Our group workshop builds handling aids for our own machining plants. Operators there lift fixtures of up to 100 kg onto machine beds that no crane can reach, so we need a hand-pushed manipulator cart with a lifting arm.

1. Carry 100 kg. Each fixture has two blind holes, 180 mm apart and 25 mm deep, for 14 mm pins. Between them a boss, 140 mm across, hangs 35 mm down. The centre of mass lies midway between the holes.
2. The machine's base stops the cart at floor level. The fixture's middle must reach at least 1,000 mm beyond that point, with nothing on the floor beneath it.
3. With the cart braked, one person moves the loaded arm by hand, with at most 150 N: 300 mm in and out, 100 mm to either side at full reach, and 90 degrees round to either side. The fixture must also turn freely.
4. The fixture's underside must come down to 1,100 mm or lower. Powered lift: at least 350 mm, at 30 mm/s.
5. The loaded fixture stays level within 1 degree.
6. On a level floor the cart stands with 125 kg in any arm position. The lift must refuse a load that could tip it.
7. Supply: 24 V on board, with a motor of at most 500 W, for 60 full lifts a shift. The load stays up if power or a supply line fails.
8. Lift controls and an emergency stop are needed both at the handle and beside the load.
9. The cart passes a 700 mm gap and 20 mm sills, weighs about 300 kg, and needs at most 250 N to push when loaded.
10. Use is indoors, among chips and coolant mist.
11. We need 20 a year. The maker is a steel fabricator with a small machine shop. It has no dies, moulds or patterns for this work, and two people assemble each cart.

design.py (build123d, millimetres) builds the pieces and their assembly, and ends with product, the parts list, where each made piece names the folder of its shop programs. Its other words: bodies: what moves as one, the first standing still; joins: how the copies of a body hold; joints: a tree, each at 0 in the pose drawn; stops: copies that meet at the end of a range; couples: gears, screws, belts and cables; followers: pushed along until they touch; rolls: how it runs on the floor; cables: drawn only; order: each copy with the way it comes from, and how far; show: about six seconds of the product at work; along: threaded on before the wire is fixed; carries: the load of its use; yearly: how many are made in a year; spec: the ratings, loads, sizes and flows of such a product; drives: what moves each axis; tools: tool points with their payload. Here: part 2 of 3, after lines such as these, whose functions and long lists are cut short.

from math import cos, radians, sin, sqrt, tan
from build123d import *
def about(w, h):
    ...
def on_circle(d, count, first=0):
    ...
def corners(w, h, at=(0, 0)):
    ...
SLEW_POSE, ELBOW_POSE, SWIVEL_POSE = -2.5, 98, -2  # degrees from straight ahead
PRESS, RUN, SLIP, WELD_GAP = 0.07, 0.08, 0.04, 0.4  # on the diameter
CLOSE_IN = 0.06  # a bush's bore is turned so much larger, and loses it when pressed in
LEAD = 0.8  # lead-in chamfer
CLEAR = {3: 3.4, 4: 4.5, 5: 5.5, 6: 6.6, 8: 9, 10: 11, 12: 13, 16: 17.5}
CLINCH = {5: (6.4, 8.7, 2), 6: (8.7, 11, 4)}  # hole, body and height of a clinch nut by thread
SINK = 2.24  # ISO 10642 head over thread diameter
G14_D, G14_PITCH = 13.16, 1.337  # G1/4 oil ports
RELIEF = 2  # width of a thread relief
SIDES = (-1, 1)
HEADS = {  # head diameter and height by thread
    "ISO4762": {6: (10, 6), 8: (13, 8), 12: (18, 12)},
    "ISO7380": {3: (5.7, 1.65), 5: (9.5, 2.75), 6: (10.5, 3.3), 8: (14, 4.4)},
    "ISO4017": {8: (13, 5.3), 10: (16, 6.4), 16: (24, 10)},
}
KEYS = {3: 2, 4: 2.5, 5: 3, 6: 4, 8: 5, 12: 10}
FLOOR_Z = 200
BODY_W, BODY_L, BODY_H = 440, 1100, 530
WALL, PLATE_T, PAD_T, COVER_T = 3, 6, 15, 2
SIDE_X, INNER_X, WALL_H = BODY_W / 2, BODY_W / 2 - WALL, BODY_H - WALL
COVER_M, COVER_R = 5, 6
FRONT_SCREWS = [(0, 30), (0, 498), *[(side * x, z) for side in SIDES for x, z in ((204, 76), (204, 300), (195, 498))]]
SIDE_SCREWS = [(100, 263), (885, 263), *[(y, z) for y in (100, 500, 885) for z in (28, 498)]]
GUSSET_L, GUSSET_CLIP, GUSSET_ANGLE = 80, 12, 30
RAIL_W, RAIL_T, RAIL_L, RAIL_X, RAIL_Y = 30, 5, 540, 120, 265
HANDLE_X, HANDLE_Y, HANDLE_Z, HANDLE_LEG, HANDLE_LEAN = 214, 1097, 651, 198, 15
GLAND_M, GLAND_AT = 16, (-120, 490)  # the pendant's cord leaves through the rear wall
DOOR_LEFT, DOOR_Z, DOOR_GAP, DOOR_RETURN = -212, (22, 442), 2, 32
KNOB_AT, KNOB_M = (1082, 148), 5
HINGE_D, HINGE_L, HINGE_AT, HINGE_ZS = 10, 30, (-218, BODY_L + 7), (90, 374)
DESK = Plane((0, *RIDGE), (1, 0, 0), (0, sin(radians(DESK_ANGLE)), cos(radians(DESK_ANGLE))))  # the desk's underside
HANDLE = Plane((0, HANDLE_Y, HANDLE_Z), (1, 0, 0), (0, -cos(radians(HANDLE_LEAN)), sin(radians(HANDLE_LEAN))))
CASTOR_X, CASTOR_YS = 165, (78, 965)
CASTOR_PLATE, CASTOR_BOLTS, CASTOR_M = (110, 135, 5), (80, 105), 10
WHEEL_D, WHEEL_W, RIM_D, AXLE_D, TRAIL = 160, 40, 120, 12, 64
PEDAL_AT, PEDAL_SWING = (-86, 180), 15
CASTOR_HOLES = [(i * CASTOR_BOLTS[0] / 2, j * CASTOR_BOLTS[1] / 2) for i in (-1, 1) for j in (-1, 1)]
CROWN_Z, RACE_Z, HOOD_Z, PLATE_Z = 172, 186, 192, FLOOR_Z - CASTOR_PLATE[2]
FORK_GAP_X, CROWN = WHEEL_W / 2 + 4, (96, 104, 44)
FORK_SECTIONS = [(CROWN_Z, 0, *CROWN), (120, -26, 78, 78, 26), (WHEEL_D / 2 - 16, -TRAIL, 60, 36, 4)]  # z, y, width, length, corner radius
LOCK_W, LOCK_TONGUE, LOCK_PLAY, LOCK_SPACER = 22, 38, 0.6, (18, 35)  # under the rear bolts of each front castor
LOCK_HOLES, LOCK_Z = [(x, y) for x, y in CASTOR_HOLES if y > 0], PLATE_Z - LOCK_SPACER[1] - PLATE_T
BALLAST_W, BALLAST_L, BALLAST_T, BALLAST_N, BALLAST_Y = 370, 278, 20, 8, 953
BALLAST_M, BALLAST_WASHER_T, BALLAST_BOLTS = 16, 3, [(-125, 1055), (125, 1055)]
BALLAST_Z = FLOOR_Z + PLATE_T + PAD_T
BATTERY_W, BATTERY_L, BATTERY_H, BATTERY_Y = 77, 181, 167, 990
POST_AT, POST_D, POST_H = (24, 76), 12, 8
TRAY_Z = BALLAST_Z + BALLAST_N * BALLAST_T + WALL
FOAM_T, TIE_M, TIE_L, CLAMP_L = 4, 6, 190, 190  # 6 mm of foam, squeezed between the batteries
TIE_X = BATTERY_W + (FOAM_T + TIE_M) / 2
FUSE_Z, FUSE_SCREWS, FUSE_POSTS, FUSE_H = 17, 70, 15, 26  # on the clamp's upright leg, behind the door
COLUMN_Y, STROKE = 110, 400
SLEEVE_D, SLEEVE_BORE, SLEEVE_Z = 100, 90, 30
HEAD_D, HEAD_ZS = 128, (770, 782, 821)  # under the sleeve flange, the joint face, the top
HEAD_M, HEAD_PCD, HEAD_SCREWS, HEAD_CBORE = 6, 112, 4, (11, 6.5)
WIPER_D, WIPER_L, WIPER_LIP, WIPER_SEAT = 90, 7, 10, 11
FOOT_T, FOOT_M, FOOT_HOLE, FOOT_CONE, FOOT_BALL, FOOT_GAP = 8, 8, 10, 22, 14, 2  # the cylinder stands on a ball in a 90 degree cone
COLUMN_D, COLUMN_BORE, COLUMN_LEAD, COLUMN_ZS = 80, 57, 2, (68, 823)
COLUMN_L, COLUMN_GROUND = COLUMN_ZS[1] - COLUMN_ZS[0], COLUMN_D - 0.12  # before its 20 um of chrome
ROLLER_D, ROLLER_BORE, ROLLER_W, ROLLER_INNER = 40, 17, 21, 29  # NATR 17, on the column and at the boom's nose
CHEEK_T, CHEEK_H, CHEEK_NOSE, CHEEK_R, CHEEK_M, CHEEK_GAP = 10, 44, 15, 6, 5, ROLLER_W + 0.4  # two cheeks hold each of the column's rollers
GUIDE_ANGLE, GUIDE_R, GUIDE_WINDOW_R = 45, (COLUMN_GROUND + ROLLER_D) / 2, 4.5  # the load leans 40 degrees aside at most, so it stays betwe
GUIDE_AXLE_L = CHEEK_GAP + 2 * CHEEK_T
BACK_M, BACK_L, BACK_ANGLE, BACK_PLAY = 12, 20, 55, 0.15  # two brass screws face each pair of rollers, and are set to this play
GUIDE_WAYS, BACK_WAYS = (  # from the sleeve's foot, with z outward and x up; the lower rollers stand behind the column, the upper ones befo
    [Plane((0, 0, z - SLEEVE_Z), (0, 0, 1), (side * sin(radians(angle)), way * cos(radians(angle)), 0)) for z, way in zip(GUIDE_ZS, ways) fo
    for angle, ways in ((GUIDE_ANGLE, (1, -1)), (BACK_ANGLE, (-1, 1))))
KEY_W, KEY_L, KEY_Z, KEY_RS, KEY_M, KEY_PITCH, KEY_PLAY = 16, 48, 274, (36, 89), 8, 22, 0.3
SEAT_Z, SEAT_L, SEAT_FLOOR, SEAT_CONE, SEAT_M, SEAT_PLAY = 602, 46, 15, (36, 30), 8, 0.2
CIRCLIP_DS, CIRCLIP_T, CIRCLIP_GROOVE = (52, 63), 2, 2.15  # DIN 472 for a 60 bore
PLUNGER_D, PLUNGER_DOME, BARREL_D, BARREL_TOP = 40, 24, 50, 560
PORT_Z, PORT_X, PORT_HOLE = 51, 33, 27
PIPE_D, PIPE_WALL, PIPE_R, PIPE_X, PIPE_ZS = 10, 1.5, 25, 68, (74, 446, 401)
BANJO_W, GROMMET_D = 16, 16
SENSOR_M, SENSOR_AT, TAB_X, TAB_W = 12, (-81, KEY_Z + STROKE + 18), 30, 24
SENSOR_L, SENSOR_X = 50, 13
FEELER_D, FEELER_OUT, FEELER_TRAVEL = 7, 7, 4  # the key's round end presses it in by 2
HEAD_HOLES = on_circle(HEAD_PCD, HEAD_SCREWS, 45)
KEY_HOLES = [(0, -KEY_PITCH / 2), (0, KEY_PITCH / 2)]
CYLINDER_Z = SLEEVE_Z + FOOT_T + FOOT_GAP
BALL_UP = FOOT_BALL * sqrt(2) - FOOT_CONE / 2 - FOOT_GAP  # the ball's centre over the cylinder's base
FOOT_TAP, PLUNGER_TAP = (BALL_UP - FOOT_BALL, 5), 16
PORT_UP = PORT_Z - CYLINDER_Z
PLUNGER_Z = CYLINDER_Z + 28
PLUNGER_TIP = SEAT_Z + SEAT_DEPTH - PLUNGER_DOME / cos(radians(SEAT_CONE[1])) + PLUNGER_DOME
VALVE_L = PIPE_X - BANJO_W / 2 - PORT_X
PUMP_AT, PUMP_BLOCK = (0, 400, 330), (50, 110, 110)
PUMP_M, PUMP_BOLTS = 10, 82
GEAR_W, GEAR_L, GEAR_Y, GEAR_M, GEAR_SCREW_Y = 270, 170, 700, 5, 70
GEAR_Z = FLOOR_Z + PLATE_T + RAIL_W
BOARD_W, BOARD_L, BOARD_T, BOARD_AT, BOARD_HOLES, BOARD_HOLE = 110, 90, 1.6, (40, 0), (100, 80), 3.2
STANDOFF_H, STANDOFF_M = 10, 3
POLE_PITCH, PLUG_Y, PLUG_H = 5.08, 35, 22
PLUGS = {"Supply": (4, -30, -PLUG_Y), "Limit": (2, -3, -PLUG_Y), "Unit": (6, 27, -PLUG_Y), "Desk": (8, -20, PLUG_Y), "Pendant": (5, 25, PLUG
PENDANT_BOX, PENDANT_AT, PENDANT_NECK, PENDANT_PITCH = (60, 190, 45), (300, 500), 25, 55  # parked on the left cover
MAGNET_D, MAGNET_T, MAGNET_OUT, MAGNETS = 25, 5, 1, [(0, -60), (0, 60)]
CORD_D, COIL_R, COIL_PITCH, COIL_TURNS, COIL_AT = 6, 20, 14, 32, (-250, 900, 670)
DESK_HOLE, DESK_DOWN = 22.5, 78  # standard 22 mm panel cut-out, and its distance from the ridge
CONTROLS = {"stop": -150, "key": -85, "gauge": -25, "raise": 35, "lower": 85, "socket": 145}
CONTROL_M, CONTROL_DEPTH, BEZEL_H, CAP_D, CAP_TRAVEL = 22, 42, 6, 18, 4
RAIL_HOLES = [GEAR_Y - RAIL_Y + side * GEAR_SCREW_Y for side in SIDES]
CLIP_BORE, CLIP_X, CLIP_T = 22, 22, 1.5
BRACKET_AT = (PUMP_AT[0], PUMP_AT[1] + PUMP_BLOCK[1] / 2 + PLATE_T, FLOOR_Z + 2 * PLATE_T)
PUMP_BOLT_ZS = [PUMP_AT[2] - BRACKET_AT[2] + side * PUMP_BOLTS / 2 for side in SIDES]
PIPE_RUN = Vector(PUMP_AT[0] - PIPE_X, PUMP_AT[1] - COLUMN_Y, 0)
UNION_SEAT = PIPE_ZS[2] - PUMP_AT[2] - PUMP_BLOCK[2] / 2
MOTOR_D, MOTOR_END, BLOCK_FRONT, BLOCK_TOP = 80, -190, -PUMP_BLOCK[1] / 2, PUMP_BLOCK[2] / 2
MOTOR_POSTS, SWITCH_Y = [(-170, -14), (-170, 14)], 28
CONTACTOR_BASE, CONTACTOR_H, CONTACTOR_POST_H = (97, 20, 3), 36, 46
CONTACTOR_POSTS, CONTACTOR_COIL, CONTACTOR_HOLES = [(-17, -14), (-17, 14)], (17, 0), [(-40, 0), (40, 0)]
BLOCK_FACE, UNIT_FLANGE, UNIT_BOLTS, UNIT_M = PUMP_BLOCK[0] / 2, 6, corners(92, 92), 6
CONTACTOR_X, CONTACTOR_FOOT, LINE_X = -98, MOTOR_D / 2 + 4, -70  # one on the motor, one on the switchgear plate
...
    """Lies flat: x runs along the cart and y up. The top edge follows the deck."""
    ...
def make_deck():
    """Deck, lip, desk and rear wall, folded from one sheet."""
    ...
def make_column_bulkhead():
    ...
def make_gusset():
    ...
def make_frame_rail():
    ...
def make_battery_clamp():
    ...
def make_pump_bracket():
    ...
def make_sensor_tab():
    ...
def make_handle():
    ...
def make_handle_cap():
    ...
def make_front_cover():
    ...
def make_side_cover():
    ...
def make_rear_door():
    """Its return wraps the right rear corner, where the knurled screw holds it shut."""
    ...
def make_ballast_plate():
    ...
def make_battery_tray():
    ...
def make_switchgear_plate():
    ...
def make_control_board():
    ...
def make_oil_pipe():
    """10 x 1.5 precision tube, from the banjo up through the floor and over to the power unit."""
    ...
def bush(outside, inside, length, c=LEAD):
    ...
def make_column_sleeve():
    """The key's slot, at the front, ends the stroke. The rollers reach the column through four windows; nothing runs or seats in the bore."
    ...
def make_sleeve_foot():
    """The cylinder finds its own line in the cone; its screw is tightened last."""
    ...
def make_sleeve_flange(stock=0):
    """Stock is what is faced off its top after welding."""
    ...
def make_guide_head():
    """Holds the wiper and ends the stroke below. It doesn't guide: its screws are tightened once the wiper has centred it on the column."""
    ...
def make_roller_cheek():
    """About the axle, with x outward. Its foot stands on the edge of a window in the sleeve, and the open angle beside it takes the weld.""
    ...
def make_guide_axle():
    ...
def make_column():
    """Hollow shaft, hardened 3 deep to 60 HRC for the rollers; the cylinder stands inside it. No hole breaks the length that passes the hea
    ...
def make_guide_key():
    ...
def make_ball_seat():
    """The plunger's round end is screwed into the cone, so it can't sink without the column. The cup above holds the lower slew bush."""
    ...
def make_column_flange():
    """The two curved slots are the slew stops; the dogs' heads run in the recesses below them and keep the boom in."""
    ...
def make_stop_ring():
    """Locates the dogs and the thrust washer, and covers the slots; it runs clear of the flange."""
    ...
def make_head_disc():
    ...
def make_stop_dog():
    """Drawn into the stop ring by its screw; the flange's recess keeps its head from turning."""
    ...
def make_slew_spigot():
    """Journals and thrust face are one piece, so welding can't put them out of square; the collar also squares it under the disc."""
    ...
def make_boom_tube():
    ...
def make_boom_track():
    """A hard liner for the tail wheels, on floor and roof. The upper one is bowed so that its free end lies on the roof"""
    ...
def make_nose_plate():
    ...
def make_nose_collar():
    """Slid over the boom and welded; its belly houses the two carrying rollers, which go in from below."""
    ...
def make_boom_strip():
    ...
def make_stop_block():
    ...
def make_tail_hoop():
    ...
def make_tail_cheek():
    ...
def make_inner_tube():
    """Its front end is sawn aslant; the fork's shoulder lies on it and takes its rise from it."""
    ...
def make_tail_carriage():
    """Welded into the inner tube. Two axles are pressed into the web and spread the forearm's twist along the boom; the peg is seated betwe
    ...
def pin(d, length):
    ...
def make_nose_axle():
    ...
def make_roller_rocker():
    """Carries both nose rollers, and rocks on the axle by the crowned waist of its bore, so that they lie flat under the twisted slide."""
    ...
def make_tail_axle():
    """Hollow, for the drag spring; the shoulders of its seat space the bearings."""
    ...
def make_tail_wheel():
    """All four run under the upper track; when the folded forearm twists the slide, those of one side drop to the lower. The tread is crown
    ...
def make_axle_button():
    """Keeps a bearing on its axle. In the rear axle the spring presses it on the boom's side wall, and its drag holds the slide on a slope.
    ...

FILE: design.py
def make_drag_spring():
    return make_washer(DRAG_D - 2 * DRAG_WIRE, DRAG_D, DRAG_L)


def make_guide_pad():
    return pin(PAD_D, PAD_H)


def make_stop_peg():
    return bush(PEG_D - SLIP, PEG_M + 0.5, PEG_L, 0.5)


# ---------------------------------------------------------------- Elbow, forearm and plate


def make_fork():
    """About the elbow's axis; the plug goes into the inner tube, and the throat is the elbow's stop."""
    with BuildPart() as fork:
        disc(FORK_W, -FORK_H / 2, FORK_H / 2)
        slab((-FORK_W / 2, FORK_W / 2, 0, FORK_ROOT), -FORK_H / 2, FORK_H / 2)
        fillet(fork.edges().filter_by(lambda e: abs(e.center().Z) > FORK_H / 2 - 0.01 and e.center().Y < FORK_ROOT - 1), FORK_EDGE)
        slab((-FORK_W, FORK_THROAT, -FORK_GAP / 2, FORK_GAP / 2), -FORK_W, FORK_W, FORK_ROOT_R, Plane.YZ, CUT)
        slab(about(PLUG_W, PLUG_W), FORK_ROOT, FORK_ROOT + FORK_PLUG, PLUG_R, XZ)
        bore(ELBOW_BUSH_D, -FORK_H, FORK_H)
    return fork.part


def make_elbow_washer():
    return bush(WASHER_D, PIN_D + 0.3, WASHER_T, 0.5)


def make_elbow_pin():
    (head, high), (m, pitch, length) = PIN_HEAD, PIN_THREAD
    shoulder, tip = -FORK_H + RELIEF - 0.5, -FORK_H - length
    with BuildPart() as rod:
        spin((0, tip), *band(m, tip, shoulder - RELIEF, pitch, 0), *band(m - 1.5 * pitch, shoulder - RELIEF, shoulder, 0, 0),
             *band(PIN_D - SLIP, shoulder, 0, LEAD, 0), *band(head, 0, high, 0, 0), (0, high))
        fillet(rod.faces().sort_by(Axis.Z)[-1].edges(), PIN_DOME)
    return rod.part


def make_forearm():
    with BuildPart() as arm:
        with BuildSketch() as outline:
            SlotCenterPoint((ARM_L / 2, 0), (0, 0), ARM_W)
            with Locations((ARM_L, 0)):
                Circle(ARM_EYE / 2)
            fillet(outline.vertices().filter_by(lambda v: ARM_L / 2 < v.X < ARM_L), ARM_BLEND)
        extrude(amount=ARM_T / 2, both=True)
        fillet(arm.edges().filter_by(lambda e: abs(e.center().Z) > 1), ARM_EDGE)
        bore(PIN_D, -ARM_T, ARM_T)
        bore(SWIVEL_BUSH_D, -ARM_T, ARM_T, [(ARM_L, 0)])
        bore(PIN_SET_M, -ARM_W, 0, plane=Plane.YZ)
        bore(NIPPLE_M, ARM_L, ARM_L + ARM_EYE, plane=Plane.YZ)
    return arm.part


def make_swivel_bush():
    (collar, thick), d = SWIVEL_COLLAR, SWIVEL_BUSH_D + PRESS
    with BuildPart() as ring:
        spin(*band(d, -SWIVEL_BUSH_L, 0, 0.5, 0), *band(collar, 0, thick, 0, 0.5), *band(SWIVEL_D + CLOSE_IN, thick, -SWIVEL_BUSH_L, -LEAD, -0.5))
    return ring.part


def make_plate_spigot():
    """Its origin is the face that bears on the upper bush."""
    (flange, thick), (pilot, high), (m, pitch, length) = SWIVEL_FLANGE, SWIVEL_PILOT, SWIVEL_THREAD
    shoulder, tip = -SWIVEL_SHANK, -SWIVEL_SHANK - length
    with BuildPart() as spigot:
        spin(*band(m, tip, shoulder - RELIEF, pitch, 0), *band(m - 1.5 * pitch, shoulder - RELIEF, shoulder, 0, 0), *band(SWIVEL_D - RUN, shoulder, 0, LEAD, 0),
             *band(flange, 0, thick, 0.5, 0), *band(pilot - 0.1, thick, thick + high - 0.5, 0, 0.5),
             (TOOL_HOLE, thick + high - 0.5), (TOOL_HOLE, thick), (SWIVEL_BORE, thick), (SWIVEL_BORE, tip))
    return spigot.part


def make_tool_plate():
    with BuildPart() as plate:
        disc(TOOL_D, 0, TOOL_T)
        bore(TOOL_HOLE, 0, TOOL_T)
        bore(SWIVEL_PILOT[0], 0, SWIVEL_PILOT[1])
        bore(TOOL_PIN_HOLE, 0, TOOL_T, TOOL_PINS)
    return plate.part


def make_tool_pin():
    tip, high = TOOL_TIP
    top, over = TOOL_PIN_L + high, TOOL_PIN_HEX + 3
    with BuildPart() as post:
        hexagon(TOOL_PIN_HEX, 0, top)
        spin((0, 0), (over, 0), (over, TOOL_PIN_L - TOOL_CONE), (tip + 1, TOOL_PIN_L), *band(tip, TOOL_PIN_L, top, 0, 1), (0, top), mode=Mode.INTERSECT)
        bore(TOOL_PIN_M, 0, TOOL_PIN_TAP + 2)
    return post.part


# ---------------------------------------------------------------- Standard parts


def make_screw(kind, m, length):
    with BuildPart() as screw:
        if kind == "ISO10642":
            spin((0, -length), *band(m, -length, -(SINK - 1) * m / 2, 0.5, 0), (SINK * m, 0), (0, 0))
            top = 0
        else:
            spin((0, -length), *band(m, -length, 0, 0.6, 0), (0, 0))
            d, top = HEADS[kind][m] if kind in HEADS else (m, 0)
        if kind == "ISO4762":
            spin((0, 0), *band(d, 0, top, 0, top / 10), (0, top))
        elif kind == "ISO7380":
            spin((0, 0), (d, 0), (d, 0.15 * top), (0.9 * d, 0.4 * top), (0.68 * d, 0.78 * top), (0.44 * d, top), (0, top))
        if kind == "ISO4017":
            hexagon(d, 0, top)
        elif kind != "ROD":
            hexagon(m / 2 if kind == "ISO4026" else KEYS[m], top - 0.4 * m, top, mode=CUT)
    return screw.part


def make_nut(m, flats, high):
    with BuildPart() as nut:
        hexagon(flats, 0, high)
        bore(m, 0, high)
    return nut.part


def make_washer(inside, outside, thick):
    with BuildPart() as washer:
        disc(outside, 0, thick)
        bore(inside, 0, thick)
    return washer.part


def make_locknut(m, outside, high):
    """Round nut with four spanner slots."""
    with BuildPart() as nut:
        spin(*band(outside, 0, high, 0.5, 1), (m, high), (m, 0))
        with PolarLocations(outside / 2, 4):
            Box(3, 4, 4 * high, mode=CUT)
    return nut.part


def make_nylon_nut(m, flats, high, over):
    with BuildPart() as nut:
        hexagon(flats, 0, high)
        spin((0, high), *band(0.94 * flats, high, over, 0, 0.7), (0, over))
        bore(m, 0, over)
    return nut.part


def make_slit_ring(inside, outside, length, slit):
    """A circlip."""
    with BuildPart() as ring:
        add(make_washer(inside, outside, length))
        slab((0, outside, -slit / 2, slit / 2), 0, length, mode=CUT)
    return ring.part


def make_dry_bush(inside, outside, length):
    return bush(outside, inside, length, 0.4)


def make_buffer():
    length, width, high = BUFFER
    with BuildPart() as buffer:
        slot(length, width, (0, 0), 0, high, mode=Mode.ADD)
        bore(BUFFER_HOLE, 0, high, [(0, DOWEL_OFF)])
    return buffer.part


def make_wiper():
    with BuildPart() as wiper:
        spin((COLUMN_D + 1, 0), (WIPER_D, 0), (WIPER_D, WIPER_L), (COLUMN_D + 4, WIPER_L), (COLUMN_D - 1.6, WIPER_LIP), (COLUMN_D + 1, WIPER_L - 1))
    return wiper.part


def make_clinch_nut(m):
    shank, body, high = CLINCH[m]
    with BuildPart() as nut:
        spin((m, -0.9), (shank, -0.9), (shank, 0), (body, 0), (body, high), (m, high))
    return nut.part


def make_standoff():
    with BuildPart() as post:
        hexagon(5.5, 0, STANDOFF_H)
        disc(STANDOFF_M, -6, 0)
        bore(STANDOFF_M, STANDOFF_H - 7, STANDOFF_H)
    return post.part


def make_door_knob():
    with BuildPart() as knob:
        spin((0, -10), *band(KNOB_M, -10, 0, 0.5, 0), (10, 0), (10, 7.5), *band(20, 7.5, 11.5, 0.5, 0.5), (0, 11.5))
    return knob.part


def make_clamp_knob():
    """Its origin is the tip of the stud."""
    with BuildPart() as knob:
        spin((0, -36), *band(40, -36, -15, 3, 3), *band(CLAMP_M, -15, 0, 0, 1), (0, 0))
        bore(10, -36, -15, on_circle(47, 8))
    return knob.part


def make_grease_nipple():
    with BuildPart() as nipple:
        spin((0, -5.5), (NIPPLE_M, -5.5), (NIPPLE_M, 3), (4.5, 4), (4.5, 5.5), (6.5, 7), (6.5, 8), (4, 10), (0, 10))
        hexagon(7, 0, 3)
    return nipple.part


def make_hinge_pin():
    """Lower half of a weld-on hinge; its nib stands on the rear wall."""
    with BuildPart() as half:
        disc(HINGE_D, -HINGE_L, 0)
        slab((-2, 2, BODY_L - HINGE_AT[1], 0), -HINGE_L, 0)
        spin((0, 0), *band(5.9, 0, 20, 0, LEAD), (0, 20))
    return half.part


def make_hinge_socket():
    with BuildPart() as half:
        disc(HINGE_D, 0, HINGE_L)
        slab((0, DOOR_LEFT - HINGE_AT[0], BODY_L + DOOR_GAP - HINGE_AT[1], 0), 0, HINGE_L)
        bore(6, 0, 22)
    return half.part


def make_grommet():
    with BuildPart() as grommet:
        spin((PIPE_D, -2), (21, -2), (21, 0), (GROMMET_D, 0), (GROMMET_D, PLATE_T), (18, PLATE_T), (GROMMET_D, PLATE_T + 2), (PIPE_D, PLATE_T + 2))
    return grommet.part


def make_roller_race():
    with BuildPart() as race:
        spin(*band(ROLLER_INNER, -ROLLER_W / 2, -8.5, 0, 0), *band(24, -8.5, 8.5, 0, 0), *band(ROLLER_INNER, 8.5, ROLLER_W / 2, 0, 0), *band(ROLLER_BORE, ROLLER_W / 2, -ROLLER_W / 2, -0.3, -0.3))
    return race.part


def make_roller_tyre():
    with BuildPart() as ring:
        spin(*band(ROLLER_D, -10, 10, 0.5, 0.5), *band(ROLLER_INNER + 0.2, 10, 8.45, 0, 0), *band(24.05, 8.45, -8.45, 0, 0), *band(ROLLER_INNER + 0.2, -8.45, -10, 0, 0))
    return ring.part


# ---------------------------------------------------------------- Castors, about the swivel axis and from the floor


def make_castor_plate():
    with BuildPart() as plate:
        slab(about(*CASTOR_PLATE[:2]), PLATE_Z, FLOOR_Z, 10)
        bore(CLEAR[CASTOR_M], PLATE_Z, FLOOR_Z, CASTOR_HOLES)
        spin((0, PLATE_Z), (92, PLATE_Z), (84, RACE_Z), (20, RACE_Z), (20, CROWN_Z - 0.1), (36, CROWN_Z - 0.1), (36, CROWN_Z - 5), (0, CROWN_Z - 5))  # race and kingpin
    return plate.part


def make_castor_fork(braked=False):
    axle = [(-TRAIL, WHEEL_D / 2)]
    with BuildPart() as fork:
        for z, y, wide, long, r in FORK_SECTIONS:
            with BuildSketch(Plane.XY.offset(z)), Locations((0, y)):
                RectangleRounded(wide, long, r)
        loft()
        slab((-FORK_GAP_X, FORK_GAP_X, -200, 200), 0, CROWN_Z, mode=CUT)
        slab(about(*CROWN[:2]), CROWN_Z, RACE_Z, CROWN[2])
        if braked:  # the hood over the wheel carries the pedal
            slab((-102, -65, 155, HOOD_Z), -50, 50, 5, Plane.YZ)
            slab((-99, -60, 140, HOOD_Z - 3), -47, 47, 2, Plane.YZ, CUT)
            slab((-FORK_GAP_X - 3, FORK_GAP_X + 3, -75, -48), RACE_Z - 3, HOOD_Z - 1)
            slab((-FORK_GAP_X - 3, FORK_GAP_X + 3, -50, -30), RACE_Z - 3, RACE_Z)
            slab((-9, 9, -103, -98), 168, HOOD_Z - 5, mode=CUT)
            disc(6, -48, 48, [PEDAL_AT], Plane.YZ)
            for side in SIDES:
                disc(12, side * 8.2, side * 12, [PEDAL_AT], Plane.YZ)
        bore(20.1, CROWN_Z, RACE_Z)
        disc(AXLE_D, -41, 41, axle, Plane.YZ)
        for side in SIDES:
            hexagon(19, 29, 39, Plane((0, *axle[0]), (0, 1, 0), (side, 0, 0)))
    return fork.part


def make_wheel_centre():
    hub = FORK_GAP_X - 0.3
    with BuildPart() as wheel:
        side = [(AXLE_D + 0.1, hub), (44, hub), (48, 5), (RIM_D - 16, 5), (RIM_D - 10, WHEEL_W / 2), (RIM_D, WHEEL_W / 2)]
        spin(*[(d, -z) for d, z in side], *side[::-1])
    return wheel.part


def make_tyre():
    with BuildPart() as tyre:
        disc(WHEEL_D, -WHEEL_W / 2, WHEEL_W / 2)
        fillet(tyre.edges().filter_by(GeomType.CIRCLE), 4)
        bore(RIM_D, -WHEEL_W, WHEEL_W)
    return tyre.part


def make_brake_pedal():
    """About its pivot; trodden down, its two toes press on the tread."""
    with BuildPart() as pedal:
        disc(9.5, -8, 8, plane=Plane.YZ)
        slab((-8, 8, -24, 0), -2, 3)
        slab((-37, 37, -40, -21), -2, 4, 8)
        for side in SIDES:
            slab((side * 10 - 2, side * 10 + 2, -28, -23), -26, -2)
        bore(6.1, -8, 8, plane=Plane.YZ)
    return pedal.part




def make_cylinder_barrel():
    top, floor = BARREL_TOP - CYLINDER_Z, PLUNGER_Z - CYLINDER_Z - 1
    with BuildPart() as barrel:
        spin((0, 0), *band(72, 0, 26), *band(BARREL_D, 26, top - 40, 0, 0), *band(54, top - 40, top), *band(PLUNGER_D + RUN, top, top - 40, 0, 0),
             *band(43, top - 40, floor, 0, 0), (0, floor))
        with Locations((0, 0, BALL_UP)):
            Sphere(FOOT_BALL)
        slab((PORT_X, 40, -20, 20), 0, 26, mode=CUT)
        bore(G14_D, PORT_X - 13, PORT_X, [(0, PORT_UP)], Plane.YZ)
        bore(6, 0, PORT_X, [(0, PORT_UP)], Plane.YZ)
        bore(6, PORT_UP - 3, floor)
        bore(FOOT_M, *FOOT_TAP)
    return barrel.part


def make_cylinder_plunger():
    length = PLUNGER_TIP - PLUNGER_Z
    with BuildPart() as plunger:
        with BuildSketch(Plane.XZ):
            with Locations((0, length - PLUNGER_DOME)):
                Circle(PLUNGER_DOME)
            Rectangle(PLUNGER_DOME, length - PLUNGER_DOME, align=Align.MIN)
            Rectangle(PLUNGER_D / 2, length + 1, align=Align.MIN, mode=Mode.INTERSECT)
        revolve(axis=Axis.Z)
        spin((0, 0), *band(42.5, 0, 10, 1, 0), (0, 10))
        bore(SEAT_M, length - PLUNGER_TAP, length)
    return plunger.part


def make_burst_valve():
    with BuildPart() as valve:
        hexagon(19, 0, VALVE_L)
        disc(G14_D, -11, 0)
        bore(G14_D, VALVE_L - 13, VALVE_L)
        bore(6, -11, VALVE_L)
    return valve.part


def make_banjo():
    """About the bolt's axis, with the pipe's cutting-ring socket along +y."""
    socket = PIPE_ZS[0] - PORT_Z
    with BuildPart() as banjo:
        disc(21, -BANJO_W / 2, BANJO_W / 2)
        spin((0, 0), (12, 0), (12, socket - 4), *band(15.5, socket - 4, socket + 12), (0, socket + 12), plane=XZ)
        bore(PIPE_D, socket, socket + 12, plane=XZ)
        bore(7, 0, socket, plane=XZ)
        bore(G14_D + 0.1, -BANJO_W, BANJO_W)
        bore(17, -4, 4)
    return banjo.part


def make_banjo_bolt():
    with BuildPart() as bolt:
        hexagon(17, 0, 7)
        disc(G14_D, -BANJO_W - 10, 0)
        bore(7, -BANJO_W - 10, -3)
        bore(5, -10, 10, [(0, -BANJO_W / 2)], Plane.YZ)
    return bolt.part


def make_pipe_union():
    with BuildPart() as union:
        disc(G14_D, -11, UNION_SEAT)
        hexagon(19, 0, 8)
        hexagon(19, UNION_SEAT - 4, UNION_SEAT + 12)
        bore(PIPE_D, UNION_SEAT, UNION_SEAT + 12)
        bore(7, -11, UNION_SEAT)
    return union.part

def make_pump_block():
    """Manifold with gear pump, check valve and relief valve."""
    with BuildPart() as block:
        Box(*PUMP_BLOCK)
        hexagon(19, 0, 24, Plane((0, BLOCK_FRONT, -30), (1, 0, 0), (0, -1, 0)))
        bore(G14_D, BLOCK_TOP - 13, BLOCK_TOP, [(0, 0), (0, SWITCH_Y)])
        bore(6, 20, BLOCK_TOP)
        bore(VALVE_M, -16, 0, plane=VALVE_AT)
        bore(6, -16 + BLOCK_FRONT, 0, plane=VALVE_AT)
        bore(PUMP_M, -BLOCK_FRONT - 16, -BLOCK_FRONT, [(0, side * PUMP_BOLTS / 2) for side in SIDES], XZ)
        bore(UNIT_M, -BLOCK_FACE, BLOCK_FACE, UNIT_BOLTS, Plane.YZ)
    return block.part


def make_pump_motor():
    with BuildPart() as motor:
        spin((0, MOTOR_END), *band(MOTOR_D, MOTOR_END, -BLOCK_FACE, 5, 0), (0, -BLOCK_FACE), plane=Plane.YZ)
        slab(about(106, 106), -BLOCK_FACE - UNIT_FLANGE, -BLOCK_FACE, 7, Plane.YZ)
        bore(CLEAR[UNIT_M], -BLOCK_FACE - UNIT_FLANGE, -BLOCK_FACE, UNIT_BOLTS, Plane.YZ)
        slab(about(*CONTACTOR_BASE[:2]), 0, CONTACTOR_FOOT, 4, Plane((CONTACTOR_X, 0, 0)))
        bore(GEAR_M, CONTACTOR_FOOT - 10, CONTACTOR_FOOT, MOTOR_HOLES)
        disc(6, 0, MOTOR_D / 2 + 10, MOTOR_POSTS)
    return motor.part


def make_contactor():
    with BuildPart() as contactor:
        slab(about(60, 48), 0, CONTACTOR_H, 8)
        slab(about(*CONTACTOR_BASE[:2]), 0, CONTACTOR_BASE[2], 4)
        bore(CLEAR[GEAR_M], 0, CONTACTOR_BASE[2], CONTACTOR_HOLES)
        disc(6, CONTACTOR_H, CONTACTOR_POST_H, CONTACTOR_POSTS)
    return contactor.part


def make_oil_tank():
    end = BLOCK_FACE + 180
    with BuildPart() as tank:
        spin((0, BLOCK_FACE), *band(108, BLOCK_FACE, end, 0, 6), (0, end), plane=Plane.YZ)
        slab(about(109, 109), BLOCK_FACE, BLOCK_FACE + UNIT_FLANGE, 7, Plane.YZ)
        disc(32, 40, 76, [(end - 50, 0)])  # filler and breather
        spin((0, BLOCK_FACE), *band(105, BLOCK_FACE, end - 1.5, 0, 6), (0, end - 1.5), plane=Plane.YZ, mode=CUT)
        bore(CLEAR[UNIT_M], BLOCK_FACE, BLOCK_FACE + UNIT_FLANGE, UNIT_BOLTS, Plane.YZ)
    return tank.part


def make_lowering_valve():
    with BuildPart() as valve:
        disc(VALVE_M, -14, 0)
        hexagon(22, 0, 8)
        disc(36, 8, 52)
        slab((-13, 13, 10, 40), 16, 44, 3)  # coil plug
    return valve.part


def make_pressure_switch():
    with BuildPart() as switch:
        disc(G14_D, -11, 0)
        hexagon(24, 0, 20)
        disc(20, 20, 40)
    return switch.part


# ---------------------------------------------------------------- Electrics


def make_battery():
    with BuildPart() as battery:
        slab(about(BATTERY_W, BATTERY_L), 0, BATTERY_H, 4)
        disc(POST_D, BATTERY_H, BATTERY_H + POST_H, [(side * POST_AT[0], POST_AT[1]) for side in SIDES])
    return battery.part


def make_battery_spacer():
    with BuildPart() as foam:
        slab(about(FOAM_T, BATTERY_L), 0, BATTERY_H)
    return foam.part


def make_terminal_boot():
    grip = POST_D - 0.4
    with BuildPart() as boot:
        spin((grip, 0), (18, 0), (18, POST_H + 2), (13, POST_H + 6), (8, POST_H + 6), (8, POST_H), (grip, POST_H))
    return boot.part


def make_fuse_holder():
    with BuildPart() as holder:
        slab(about(24, FUSE_SCREWS + 16), 0, 4, 5)
        slab(about(24, 52), 4, FUSE_H - 8, 3)
        disc(5, 4, FUSE_H, [(0, -FUSE_POSTS), (0, FUSE_POSTS)])
        bore(CLEAR[GEAR_M], 0, 4, [(0, side * FUSE_SCREWS / 2) for side in SIDES])
    return holder.part


def make_board_plug(name):
    width = PLUGS[name][0] * POLE_PITCH
    with BuildPart() as plug:
        slab(about(width + 2, 8.6), 0, 12)
        slab((-width / 2, width / 2, -4.3, 6), 12, PLUG_H, 1)
    return plug.part


def make_gland():
    with BuildPart() as gland:
        spin((0, -8), *band(GLAND_M, -8, 0, 0, 0), *band(15.2, 0, 5.5, 0, 0), *band(21.2, 5.5, 20, 0, 0), (15.2, 25), (0, 25))
        hexagon(19, 0, 3.5)
        bore(CORD_D + 1, -8, 25)
    return gland.part


def make_magnet():
    with BuildPart() as magnet:
        disc(MAGNET_D, 0, MAGNET_T)
    return magnet.part


def make_pendant():
    """Its magnets are in its back, at z = 0; the cord leaves along +y."""
    width, length, deep = PENDANT_BOX
    with BuildPart() as box:
        slab(about(width, length), 0, deep, 12)
        fillet(box.faces().sort_by(Axis.Z)[-1].edges(), 6)
        bore(MAGNET_D + 0.2, 0, MAGNET_T - MAGNET_OUT, MAGNETS)
        disc(16, length / 2, length / 2 + PENDANT_NECK, [(0, -deep / 2)], XZ)
        disc(29, deep, deep + BEZEL_H, [(0, k * PENDANT_PITCH) for k in (-1, 0, 1)])
        bore(CAP_D + RUN, deep - CAP_TRAVEL, deep + BEZEL_H, [(0, k * PENDANT_PITCH) for k in (-1, 0, 1)])
    return box.part


def make_cable_clip():
    """P-clip; its tab lies under z = 0, and its loop to +x."""
    with BuildPart() as clip:
        loop = [(CLIP_X, CLIP_BORE / 2 + CLIP_T)]
        disc(CLIP_BORE + 2 * CLIP_T, -6, 6, loop, XZ)
        slab((-7, CLIP_X, -6, 6), -2 * CLIP_T, 0)
        bore(CLIP_BORE, -6, 6, loop, XZ)
        bore(CLEAR[GEAR_M], -2 * CLIP_T, 0)
    return clip.part


def make_limit_switch():
    with BuildPart() as sensor:
        spin((0, 0), *band(SENSOR_M, 0, SENSOR_L, 0.5, 1), (0, SENSOR_L))
        bore(FEELER_D + RUN, 0, 2 * FEELER_OUT + FEELER_TRAVEL)
    return sensor.part


def make_limit_plunger():
    with BuildPart() as feeler:
        disc(FEELER_D, FEELER_D / 2 - FEELER_OUT, 2 * FEELER_OUT)
        with Locations((0, 0, FEELER_D / 2 - FEELER_OUT)):
            Sphere(FEELER_D / 2)
    return feeler.part


def make_control_body(solid_front=False):
    """A 22 mm panel device; z = 0 is the desk's face."""
    with BuildPart() as body:
        spin((0, -CONTROL_DEPTH), (20, -CONTROL_DEPTH), (20, -18), (CONTROL_M, -18), (CONTROL_M, 0), *band(29, 0, BEZEL_H, 0, 1), (0, BEZEL_H))
        if not solid_front:
            bore(CAP_D + RUN, -CAP_TRAVEL, BEZEL_H)
    return body.part


def make_charging_socket():
    with BuildPart() as socket:
        add(make_control_body(True))
        bore(16, 2, BEZEL_H)
        bore(2.4, -8, 2, on_circle(8, 3))
    return socket.part


def make_button_cap():
    return pin(CAP_D, BEZEL_H + CAP_TRAVEL)


def make_stop_mushroom():
    with BuildPart() as knob:
        spin((0, 0), (CAP_D, 0), (CAP_D, 15), (40, 17), (40, 22), (30, 26), (0, 27))
    return knob.part


def make_isolator_key():
    with BuildPart() as key:
        disc(CAP_D, 0, 12)
        slab((-17, 17, 12, 32), -2.5, 2.5, 4, Plane.XZ)
    return key.part


# ---------------------------------------------------------------- Places

X, Y, Z = Vector(1, 0, 0), Vector(0, 1, 0), Vector(0, 0, 1)


def aim(x, y, z, way, across=None):
    """A place whose z axis points that way."""
    return Location(Plane((x, y, z), across or (Y if abs(way.X) > 0.5 else X), way))


BODY = Pos(0, 0, FLOOR_Z)
COLUMN = Pos(0, COLUMN_Y, 0)
SLEW = COLUMN * Rot(0, 0, SLEW_POSE)
BOOM = SLEW * Pos(0, 0, BOOM_Z)
ELBOW = BOOM * Pos(0, FORK_SEAT_Y, 0) * Rot(-FORK_RISE, 0, 0) * Pos(0, ELBOW_Y - FORK_SEAT_Y, 0)
ARM = ELBOW * Rot(0, 0, ELBOW_POSE - 90)
WRIST = ARM * Pos(ARM_L, 0, 0)
TOOL = WRIST * Pos(0, 0, TOOL_Z) * Rot(0, 0, SWIVEL_POSE)
SENSOR = COLUMN * aim(SENSOR_X, *SENSOR_AT, X)
PUMP = Pos(*PUMP_AT)
GEAR = Pos(0, GEAR_Y, GEAR_Z + WALL)
BOARD = GEAR * Pos(*BOARD_AT, STANDOFF_H)
CASTORS = [Pos(side * CASTOR_X, y, 0) for y in CASTOR_YS for side in SIDES]
WHEELS = [c * aim(0, -TRAIL, WHEEL_D / 2, X) for c in CASTORS]
ROLLERS = [BOOM * aim(side * ROLLER_W / 2, *NOSE_AXLE, X) for side in SIDES]
AXLE_ENDS = [BOOM * aim(side * TAIL_AXLE_X, *axle, side * X) for axle in TAIL_AXLES for side in SIDES]
BEARINGS = [end * Pos(0, 0, -BEARING_W) for end in AXLE_ENDS]
BATTERIES = [Pos(side * (BATTERY_W + FOAM_T) / 2, BATTERY_Y, TRAY_Z) for side in SIDES]
ON_DESK = {name: BODY * Location(DESK) * Pos(x, DESK_DOWN, WALL) for name, x in CONTROLS.items()}
BASE_TOP, BULKHEAD_Z = FLOOR_Z + PLATE_T, FLOOR_Z + WALL_H - PLATE_T
GUSSETS = [COLUMN * Rot(0, 0, 90 + side * GUSSET_ANGLE) * aim(SLEEVE_D / 2, way * PLATE_T / 2, z, -way * Y) for z, way in ((BASE_TOP, 1), (BULKHEAD_Z, -1)) for side in SIDES]
CLAMP_Z = TRAY_Z + BATTERY_H
POSTS = [battery * Pos(side * POST_AT[0], POST_AT[1], BATTERY_H) for battery in BATTERIES for side in SIDES]
FUSE = aim(0, BATTERY_Y + RAIL_W / 2, CLAMP_Z + FUSE_Z, Y, Z)
CASTOR_SCREWS = [(c, x, y) for k, c in enumerate(CASTORS) for x, y in CASTOR_HOLES if k > 1 or (x, y) not in LOCK_HOLES]
LOCK_SCREWS = [c * Pos(x, y, LOCK_Z) for c in CASTORS[:2] for x, y in LOCK_HOLES]
SLEEVE = COLUMN * Pos(0, 0, SLEEVE_Z)
GUIDES = [SLEEVE * Location(way) * aim(0, 0, GUIDE_R, Y, Z) for way in GUIDE_WAYS]
CHEEKS = [place * Pos(0, 0, side * (CHEEK_GAP + CHEEK_T) / 2) for place in GUIDES for side in SIDES]
BACKS = [SLEEVE * Location(way) for way in BACK_WAYS]
TOP_PAD, SIDE_PADS = BOOM * Pos(0, TOP_SCREW_Y, INNER_W / 2 + TOP_PLAY), [BOOM * aim(side * (INNER_W / 2 + SIDE_PLAY), *SIDE_SCREW, side * X) for side in SIDES]
TRACK_SCREWS = [BOOM * aim(x, y, side * BOOM_W / 2, side * Z) for side in SIDES for x, y in TRACK_HOLES]
PEG = BOOM * aim(0, PEG_Y, PEG_SEAT - CARRIAGE_W / 2, -Z)
CONTACTORS = [PUMP * Pos(CONTACTOR_X, 0, CONTACTOR_FOOT), GEAR * Pos(LINE_X, 0) * Rot(0, 0, -90)]
ON_BOARD = {name: BOARD * Pos(x, y, BOARD_T) for name, (_, x, y) in PLUGS.items()}
GLAND = BODY * aim(GLAND_AT[0], BODY_L, GLAND_AT[1], Y)
PENDANT = aim(-SIDE_X - COVER_T - MAGNET_OUT, *PENDANT_AT, -X, -Y)
CLIPS = [aim(side * RAIL_X, RAIL_Y + y, FLOOR_Z + WALL_H - RAIL_W, Z, -side * X) for side in SIDES for y in RAIL_HOLES]

if __name__ == "__main__":
    cover_screw, board_screw = make_screw("ISO7380", COVER_M, 8), make_screw("ISO7380", STANDOFF_M, 6)
    gear_screw, long_gear_screw, cover_nut = make_screw("ISO7380", GEAR_M, 8), make_screw("ISO7380", GEAR_M, 10), make_clinch_nut(COVER_M)
    side_wall, side_cover, gusset, rail = make_side_wall(), make_side_cover(), make_gusset(), make_frame_rail()
    control_body = make_control_body()

    def copies(piece, places):
        return [place * piece for place in places]

    assembly = Compound(children=[
        BODY * make_base_plate(),  # Base plate-1
        *copies(make_front_pad(), [Pos(side * CASTOR_X, CASTOR_YS[0], BASE_TOP) for side in SIDES]),  # Front pad
        Pos(0, 0, BASE_TOP) * make_rear_pad(),  # Rear pad-1
        BODY * make_front_wall(),  # Front wall-1
        *copies(side_wall, [aim(x, 0, FLOOR_Z, X) for x in (-SIDE_X, INNER_X)]),  # Side wall
        BODY * make_deck(),  # Deck-1
        Pos(0, 0, BULKHEAD_Z) * make_column_bulkhead(),  # Column bulkhead-1
        *copies(gusset, GUSSETS),  # Gusset
        *copies(rail, [aim(side * RAIL_X - RAIL_W / 2, RAIL_Y, GEAR_Z, -Z, Y) for side in SIDES]),  # Frame rail
        *copies(rail, [aim(side * RAIL_X + RAIL_W / 2, RAIL_Y, FLOOR_Z + WALL_H - RAIL_W, Z, Y) for side in SIDES]),  # Frame rail
        Pos(*BRACKET_AT) * make_pump_bracket(),  # Pump bracket-1
        COLUMN * aim(TAB_X, *SENSOR_AT, X) * make_sensor_tab(),  # Sensor tab-1
        BODY * Location(HANDLE) * make_handle(),  # Handle-1
        *copies(make_handle_cap(), [BODY * Location(HANDLE) * aim(side * HANDLE_X, -HANDLE_LEG, 0, Y) for side in SIDES]),  # Handle cap
        SLEEVE * make_column_sleeve(),  # Column sleeve-1
        SLEEVE * make_sleeve_foot(),  # Sleeve foot-1
        *copies(make_roller_cheek(), CHEEKS),  # Roller cheek
        COLUMN * Pos(0, 0, HEAD_ZS[0]) * make_sleeve_flange(),  # Sleeve flange-1
        aim(0, 0, FLOOR_Z, -Y) * make_front_cover(),  # Front cover-1
        *copies(side_cover, [aim(x, 0, FLOOR_Z, X) for x in (-SIDE_X - COVER_T, SIDE_X)]),  # Side cover
        *copies(cover_screw, [BODY * aim(x, -COVER_T, z, -Y) for x, z in FRONT_SCREWS]),  # Cover screw, thread lock
        *copies(cover_screw, [BODY * aim(side * (SIDE_X + COVER_T), y, z, side * X) for side in SIDES for y, z in SIDE_SCREWS]),  # Cover screw, thread lock
        *copies(cover_nut, [BODY * aim(x, WALL, z, Y) for x, z in FRONT_SCREWS]),  # Cover nut
        *copies(cover_nut, [BODY * aim(side * INNER_X, y, z, -side * X) for side in SIDES for y, z in SIDE_SCREWS]),  # Cover nut
        BODY * aim(INNER_X, *KNOB_AT, -X) * cover_nut,  # Cover nut-25
        BODY * make_rear_door(),  # Rear door-1
        *copies(make_hinge_pin(), [BODY * Pos(*HINGE_AT, z) for z in HINGE_ZS]),  # Hinge pin
        *copies(make_hinge_socket(), [BODY * Pos(*HINGE_AT, z) for z in HINGE_ZS]),  # Hinge socket
        BODY * aim(SIDE_X + COVER_T, *KNOB_AT, X) * make_door_knob(),  # Door knob-1
        *copies(make_castor_plate(), CASTORS),  # Castor plate
        *copies(make_castor_fork(braked=True), CASTORS[:2]),  # Braked fork
        *copies(make_castor_fork(), CASTORS[2:]),  # Swivel fork
        *copies(make_wheel_centre(), WHEELS),  # Wheel centre
        *copies(make_tyre(), WHEELS),  # Tyre
        *copies(make_brake_pedal(), [c * Pos(0, *PEDAL_AT) for c in CASTORS[:2]]),  # Brake pedal
        *copies(make_screw("ISO4017", CASTOR_M, 25), [c * aim(x, y, PLATE_Z, -Z) for c, x, y in CASTOR_SCREWS]),  # Castor bolt, thread lock
        *copies(make_castor_lock(), [c * Pos(0, 0, LOCK_Z) for c in CASTORS[:2]]),  # Castor lock
        *copies(make_washer(CLEAR[CASTOR_M], *LOCK_SPACER), [place * Pos(0, 0, PLATE_T) for place in LOCK_SCREWS]),  # Lock spacer
        *copies(make_screw("ISO4017", CASTOR_M, 65), [place * aim(0, 0, 0, -Z) for place in LOCK_SCREWS]),  # Lock bolt, thread lock
        *copies(make_ballast_plate(), [Pos(0, BALLAST_Y, BALLAST_Z + k * BALLAST_T) for k in range(BALLAST_N)]),  # Ballast plate
        *copies(make_screw("ISO4017", BALLAST_M, 220), [aim(x, y, FLOOR_Z - BALLAST_WASHER_T, -Z) for x, y in BALLAST_BOLTS]),  # Ballast bolt
        *copies(make_washer(17, 30, BALLAST_WASHER_T), [Pos(x, y, z) for z in (FLOOR_Z - BALLAST_WASHER_T, TRAY_Z) for x, y in BALLAST_BOLTS]),  # Ballast washer
        *copies(make_nut(BALLAST_M, 24, 14.8), [Pos(x, y, TRAY_Z + BALLAST_WASHER_T) for x, y in BALLAST_BOLTS]),  # Ballast nut
        Pos(0, BATTERY_Y, TRAY_Z) * make_battery_tray(),  # Battery tray-1
        *copies(make_clinch_nut(TIE_M), [aim(side * TIE_X, BATTERY_Y, TRAY_Z - WALL, -Z) for side in SIDES]),  # Clinch nut
        *copies(make_battery(), BATTERIES),  # Battery
        Pos(0, BATTERY_Y, TRAY_Z) * make_battery_spacer(),  # Battery spacer-1
        *copies(make_terminal_boot(), POSTS),  # Terminal boot
        aim(CLAMP_L / 2, BATTERY_Y + RAIL_W / 2, CLAMP_Z, Z, -X) * make_battery_clamp(),  # Battery clamp-1
        *copies(make_screw("ROD", TIE_M, TIE_L), [Pos(side * TIE_X, BATTERY_Y, TRAY_Z - 10 + TIE_L) for side in SIDES]),  # Tie rod
        *copies(make_nylon_nut(TIE_M, 10, 5.2, 7), [Pos(side * TIE_X, BATTERY_Y, CLAMP_Z + RAIL_T) for side in SIDES]),  # Tie nut
        GEAR * Pos(0, 0, -WALL) * make_switchgear_plate(),  # Switchgear plate-1
        *copies(gear_screw, [GEAR * Pos(x, y) for x, y in corners(2 * RAIL_X, 2 * GEAR_SCREW_Y)]),  # Switchgear screw, thread lock
        *copies(cover_nut, [GEAR * aim(x, y, -WALL, -Z) for x, y in LINE_HOLES]),  # Switchgear nut
        *copies(make_cable_clip(), CLIPS),  # Cable clip
        *copies(gear_screw, [place * aim(0, 0, -2 * CLIP_T, -Z) for place in CLIPS]),  # Clip screw
        FUSE * make_fuse_holder(),  # Fuse holder-1
        *copies(long_gear_screw, [FUSE * Pos(0, side * FUSE_SCREWS / 2, 4) for side in SIDES]),  # Fuse screw
        *copies(make_standoff(), [GEAR * Pos(x, y) for x, y in corners(*BOARD_HOLES, BOARD_AT)]),  # Standoff
        BOARD * make_control_board(),  # Control board-1
        *copies(board_screw, [BOARD * Pos(x, y, BOARD_T) for x, y in corners(*BOARD_HOLES)]),  # Board screw
        ON_BOARD["Supply"] * make_board_plug("Supply"),  # Supply plug-1
        ON_BOARD["Limit"] * make_board_plug("Limit"),  # Limit plug-1
        ON_BOARD["Unit"] * make_board_plug("Unit"),  # Unit plug-1
        ON_BOARD["Desk"] * make_board_plug("Desk"),  # Desk plug-1
        ON_BOARD["Pendant"] * make_board_plug("Pendant"),  # Pendant plug-1
        *copies(control_body, [ON_DESK["raise"], ON_DESK["lower"]]),  # Push button
        *copies(make_button_cap(), [ON_DESK["raise"], ON_DESK["lower"]]),  # Button cap
        ON_DESK["stop"] * control_body,  # Emergency stop button-1
        ON_DESK["stop"] * make_stop_mushroom(),  # Stop mushroom-1
        ON_DESK["key"] * control_body,  # Key isolator-1
        ON_DESK["key"] * make_isolator_key(),  # Isolator key-1
        ON_DESK["gauge"] * make_control_body(True),  # Charge gauge-1
        ON_DESK["socket"] * make_charging_socket(),  # Charging socket-1
        *copies(make_nut(CONTROL_M, 27, 5), [place * Pos(0, 0, -WALL - 5) for place in ON_DESK.values()]),  # Panel nut
        GLAND * make_gland(),  # Gland-1
        GLAND * Pos(0, 0, -WALL - 5) * make_nut(GLAND_M, 22, 5),  # Gland nut-1
        PENDANT * make_pendant(),  # Pendant-1
        *copies(make_magnet(), [PENDANT * Pos(x, y, -MAGNET_OUT) for x, y in MAGNETS]),  # Pendant magnet
        *copies(make_button_cap(), [PENDANT * Pos(0, -k * PENDANT_PITCH, PENDANT_BOX[2]) for k in (0, 1)]),  # Pendant button
        PENDANT * Pos(0, PENDANT_PITCH, PENDANT_BOX[2]) * make_stop_mushroom(),  # Pendant stop-1
        SENSOR * make_limit_switch(),  # Limit switch-1
        SENSOR * make_limit_plunger(),  # Limit plunger-1
        *copies(make_nut(SENSOR_M, 17, 4), [COLUMN * aim(x, *SENSOR_AT, X, Z) for x in (TAB_X + PLATE_T, TAB_X - 4)]),  # Sensor nut
        PUMP * make_pump_block(),  # Pump block-1
        PUMP * make_pump_motor(),  # Pump motor-1
        *copies(make_contactor(), CONTACTORS),  # Contactor
        PUMP * make_oil_tank(),  # Oil tank-1
        *copies(make_screw("ISO4762", UNIT_M, 16), [PUMP * aim(side * (BLOCK_FACE + UNIT_FLANGE), y, z, side * X) for side in SIDES for y, z in UNIT_BOLTS]),  # Flange bolt
        *copies(long_gear_screw, [place * Pos(x, y, CONTACTOR_BASE[2]) for place in CONTACTORS for x, y in CONTACTOR_HOLES]),  # Contactor screw, thread lock
        PUMP * Location(VALVE_AT) * make_lowering_valve(),  # Lowering valve-1
        PUMP * Pos(0, SWITCH_Y, BLOCK_TOP) * make_pressure_switch(),  # Pressure switch-1
        *copies(make_screw("ISO4017", PUMP_M, 20), [Pos(*BRACKET_AT) * aim(0, 0, z, Y) for z in PUMP_BOLT_ZS]),  # Pump bolt, thread lock
        PUMP * Pos(0, 0, BLOCK_TOP) * make_pipe_union(),  # Pipe union-1
        aim(PIPE_X, COLUMN_Y, PIPE_ZS[0], Z, PIPE_RUN.normalized()) * make_oil_pipe(),  # Oil pipe-1
        Pos(PIPE_X, COLUMN_Y, FLOOR_Z) * make_grommet(),  # Grommet-1
        COLUMN * aim(PORT_X, 0, PORT_Z, X) * make_burst_valve(),  # Burst valve-1
        COLUMN * aim(PIPE_X, 0, PORT_Z, X) * make_banjo(),  # Banjo-1
        COLUMN * aim(PIPE_X + BANJO_W / 2, 0, PORT_Z, X) * make_banjo_bolt(),  # Banjo bolt-1
        COLUMN * Pos(0, 0, CYLINDER_Z) * make_cylinder_barrel(),  # Cylinder barrel-1
        COLUMN * Pos(0, 0, PLUNGER_Z) * make_cylinder_plunger(),  # Cylinder plunger-1
        COLUMN * aim(0, 0, SLEEVE_Z, -Z) * make_screw("ISO7380", FOOT_M, 12),  # Foot screw, thread lock-1
        COLUMN * Pos(0, 0, HEAD_ZS[1]) * make_guide_head(),  # Guide head-1
        COLUMN * Pos(0, 0, HEAD_ZS[2] - WIPER_SEAT) * make_wiper(),  # Wiper-1
        *copies(make_screw("ISO4762", HEAD_M, 40), [COLUMN * Pos(x, y, HEAD_ZS[2] - HEAD_CBORE[1]) for x, y in HEAD_HOLES]),  # Head screw
        COLUMN * Pos(0, 0, COLUMN_ZS[0]) * make_column(),  # Column-1
        *copies(make_guide_axle(), [place * Pos(0, 0, -GUIDE_AXLE_L / 2) for place in GUIDES]),  # Guide axle
        *copies(make_screw("ISO4026", CHEEK_M, 8), [place * aim((ROLLER_BORE - SLIP) / 2 + 8, 0, 0, X) for place in CHEEKS]),  # Cheek set screw
        *copies(make_screw("ISO4026", BACK_M, BACK_L), [place * Pos(0, 0, COLUMN_GROUND / 2 + BACK_PLAY + BACK_L) for place in BACKS]),  # Back screw, thread lock
        *copies(make_nut(BACK_M, 18, 6), [place * Pos(0, 0, SLEEVE_D / 2) for place in BACKS]),  # Back nut
        COLUMN * aim(0, -KEY_RS[0], KEY_Z, -Y) * make_guide_key(),  # Guide key-1
        *copies(make_screw("ISO4762", KEY_M, 60), [COLUMN * aim(x, -KEY_RS[1], KEY_Z + z, -Y) for x, z in KEY_HOLES]),  # Key screw
        COLUMN * Pos(0, 0, SEAT_Z) * make_ball_seat(),  # Ball seat-1
        COLUMN * Pos(0, 0, SEAT_Z + SEAT_FLOOR) * make_screw("ISO4762", SEAT_M, 20),  # Seat screw-1
        COLUMN * Pos(0, 0, SEAT_Z + SEAT_L) * make_slit_ring(*CIRCLIP_DS, CIRCLIP_T, 16),  # Circlip-1
        COLUMN * Pos(0, 0, COLUMN_ZS[1] - SLEW_BUSH_L) * make_dry_bush(*UPPER_BUSH, SLEW_BUSH_L),  # Upper slew bush-1
        COLUMN * Pos(0, 0, LOWER_BUSH_Z) * make_dry_bush(*LOWER_BUSH, SLEW_BUSH_L),  # Lower slew bush-1
        COLUMN * Pos(0, 0, HEAD_ZS[2]) * make_column_flange(),  # Column flange-1
        *copies(make_screw("ISO10642", FLANGE_M, 12), [COLUMN * Pos(x, y, HEAD_ZS[2] + RING_T - 0.2) for x, y in FLANGE_HOLES]),  # Flange screw
        COLUMN * Pos(0, 0, DISC_Z - RING_T) * make_washer(*THRUST_WASHER),  # Thrust washer-1
        SLEW * Pos(0, 0, DISC_Z - STOP_RING_T) * make_stop_ring(),  # Stop ring-1
        SLEW * Pos(0, 0, DISC_Z) * make_head_disc(),  # Head disc-1
        SLEW * Pos(0, 0, SPIGOT_Z) * make_slew_spigot(),  # Slew spigot-1

        *copies(make_stop_dog(), [SLEW * aim(x, y, DISC_Z - STOP_RING_T + DOG_SEAT - DOG_L, Z, Y) for x, y in STOP_HOLES]),  # Stop dog
        *copies(make_washer(13, 18, STOP_WASHER_T), [SLEW * Pos(x, y, DISC_Z + DISC_T) for x, y in STOP_HOLES]),  # Stop washer
        *copies(make_screw("ISO4762", STOP_M, 25), [SLEW * Pos(x, y, DISC_Z + DISC_T + STOP_WASHER_T) for x, y in STOP_HOLES]),  # Stop screw
        BOOM * make_boom_tube(),  # Boom tube-1
        BOOM * make_nose_collar(),  # Nose collar-1
        BOOM * aim(0, BOOM_YS[0], 0, -Y) * make_nose_plate(),  # Nose plate-1
        *copies(make_boom_track(), [BOOM * Pos(0, 0, z) for z in (-BOOM_BORE / 2, BOOM_BORE / 2 - TRACK_T)]),  # Boom track
        *copies(make_screw("ISO7380", TRACK_M, 16), TRACK_SCREWS),  # Track screw
        *copies(make_nylon_nut(TRACK_M, 8, 4.7, 6.2), [place * aim(0, 0, -BOOM_WALL - TRACK_T, -Z) for place in TRACK_SCREWS]),  # Track nut
        BOOM * Pos(0, 0, -BOOM_W / 2 - STRIP_T) * make_boom_strip(),  # Boom strip-1
        *copies(make_buffer(), [BOOM * aim(0, y, -BOOM_W / 2 - STRIP_T, Z, side * X) for side, y in zip(SIDES, BUFFER_YS)]),  # Buffer
        *copies(pin(DOWEL_D, DOWEL_L), [BOOM * Pos(0, y, -BOOM_W / 2 - STRIP_T - DOWEL_SEAT) for y in BLOCK_YS]),  # Buffer dowel
        *copies(make_stop_block(), [BOOM * aim(0, y, -BOOM_W / 2 - STRIP_T, -Z) for y in BLOCK_YS]),  # Stop block
        *copies(make_screw("ISO4762", BLOCK_M, 16), [BOOM * aim(x, y, -BOOM_W / 2 - STRIP_T - BLOCK_H + HEAD_CBORE[1], -Z) for y in BLOCK_YS for x, _ in BLOCK_HOLES]),  # Block screw
        BOOM * aim(-TAIL_W / 2, *TAIL_AT, X) * make_tail_hoop(),  # Tail hoop-1
        *copies(make_tail_cheek(), [BOOM * aim(x, *TAIL_AT, X) for x in (-TAIL_W / 2 - WALL, TAIL_W / 2)]),  # Tail cheek
        *copies(make_washer(TAIL_M + 0.1, 12, SHIM_T), [BOOM * aim(side * BOOM_W / 2, TAIL_SCREW_Y, 0, side * X) for side in SIDES]),  # Tail shim
        *copies(make_screw("ISO7380", TAIL_M, 10), [BOOM * aim(side * (TAIL_W / 2 + WALL), TAIL_SCREW_Y, 0, side * X) for side in SIDES]),  # Tail screw, thread lock
        *copies(make_roller_race(), ROLLERS + GUIDES),  # Roller race
        *copies(make_roller_tyre(), ROLLERS + GUIDES),  # Roller
        BOOM * aim(0, *NOSE_AXLE, X) * make_roller_rocker(),  # Roller rocker-1
        BOOM * aim(-COLLAR_W / 2, *NOSE_AXLE, X) * make_nose_axle(),  # Nose axle-1
        BOOM * aim(AXLE_SET_X, NOSE_AXLE[0] + (NOSE_AXLE_D - SLIP) / 2 + 16, NOSE_AXLE[1], Y) * make_screw("ISO4026", AXLE_SET_M, 16),  # Axle set screw-1
        *copies(make_guide_pad(), [TOP_PAD, *SIDE_PADS]),  # Guide pad
        TOP_PAD * Pos(0, 0, PAD_H + TOP_SCREW_L) * make_screw("ISO4026", PAD_M, TOP_SCREW_L),  # Top pad screw, thread lock-1
        BOOM * Pos(0, TOP_SCREW_Y, COLLAR_TOP) * make_nut(PAD_M, 18, 6),  # Pad nut-1
        *copies(make_screw("ISO4026", PAD_M, SIDE_SCREW_L), [place * Pos(0, 0, PAD_H + SIDE_SCREW_L) for place in SIDE_PADS]),  # Side pad screw, thread lock
        BOOM * Pos(0, CLAMP_Y, -INNER_W / 2) * make_clamp_knob(),  # Clamp knob-1
        BOOM * make_inner_tube(),  # Inner tube-1
        BOOM * aim(0, INNER_YS[1], 0, -Y) * make_tail_carriage(),  # Tail carriage-1
        *copies(make_tail_axle(), [BOOM * aim(-TAIL_AXLE_X, *axle, X) for axle in TAIL_AXLES]),  # Tail axle
        *copies(bush(BEARING_INNER, BEARING_BORE, BEARING_W, 0.3), BEARINGS),  # Bearing inner ring
        *copies(bush(BEARING_D, BEARING_INNER + 0.05, BEARING_W, 0.5), BEARINGS),  # Bearing outer ring
        *copies(make_tail_wheel(), [place * Pos(0, 0, (BEARING_W - TAIL_WHEEL_W) / 2) for place in BEARINGS]),  # Tail wheel
        *copies(make_axle_button(), [end * Pos(0, 0, BUTTON_PLAY) for end in AXLE_ENDS]),  # Axle button
        BOOM * aim(-DRAG_L / 2, *TAIL_AXLES[0], X) * make_drag_spring(),  # Drag spring-1
        PEG * make_stop_peg(),  # Stop peg-1
        PEG * Pos(0, 0, PEG_L) * make_screw("ISO4762", PEG_M, 60),  # Peg screw-1
        ELBOW * make_fork(),  # Fork-1
        *copies(make_dry_bush(PIN_D, ELBOW_BUSH_D, ELBOW_BUSH_L), [ELBOW * aim(0, 0, side * FORK_H / 2, -side * Z) for side in SIDES]),  # Elbow bush
        *copies(make_elbow_washer(), [ARM * Pos(0, 0, z) for z in (-ARM_T / 2 - WASHER_T, ARM_T / 2)]),  # Elbow washer
        ARM * Pos(0, 0, FORK_H / 2) * make_elbow_pin(),  # Elbow pin-1
        ARM * aim(0, 0, -FORK_H / 2, -Z) * make_washer(17, 30, WAVE_GAP),  # Elbow wave washer-1
        ARM * aim(0, 0, -FORK_H / 2 - WAVE_GAP, -Z) * make_locknut(PIN_THREAD[0], 25, 5),  # Elbow nut-1
        ARM * aim(-(PIN_D - SLIP) / 2 - 16, 0, 0, -X) * make_screw("ISO4026", PIN_SET_M, 16),  # Pin set screw-1
        ARM * make_forearm(),  # Forearm-1
        *copies(make_swivel_bush(), [WRIST * aim(0, 0, side * ARM_T / 2, side * Z) for side in SIDES]),  # Swivel bush
        WRIST * aim(ARM_EYE / 2, 0, 0, X) * make_grease_nipple(),  # Grease nipple-1
        TOOL * Pos(0, 0, -SWIVEL_FLANGE[1]) * make_plate_spigot(),  # Plate spigot-1
        WRIST * aim(0, 0, -ARM_T / 2 - SWIVEL_COLLAR[1], -Z) * make_washer(21, 37, WAVE_GAP),  # Wave washer-1
        WRIST * aim(0, 0, -ARM_T / 2 - SWIVEL_COLLAR[1] - WAVE_GAP, -Z) * make_locknut(SWIVEL_THREAD[0], 32, 9.6),  # Swivel nut-1
        TOOL * make_tool_plate(),  # Tool plate-1
        *copies(make_tool_pin(), [TOOL * Pos(x, y, TOOL_T) for x, y in TOOL_PINS]),  # Tool pin
        *copies(make_screw("ISO7380", TOOL_PIN_M, 20), [TOOL * aim(x, y, 0, -Z) for x, y in TOOL_PINS]),  # Tool pin screw
    ])


# ---------------------------------------------------------------- Wiring


def spot(place, x=0, y=0, z=0):
    return (place * Pos(x, y, z)).position
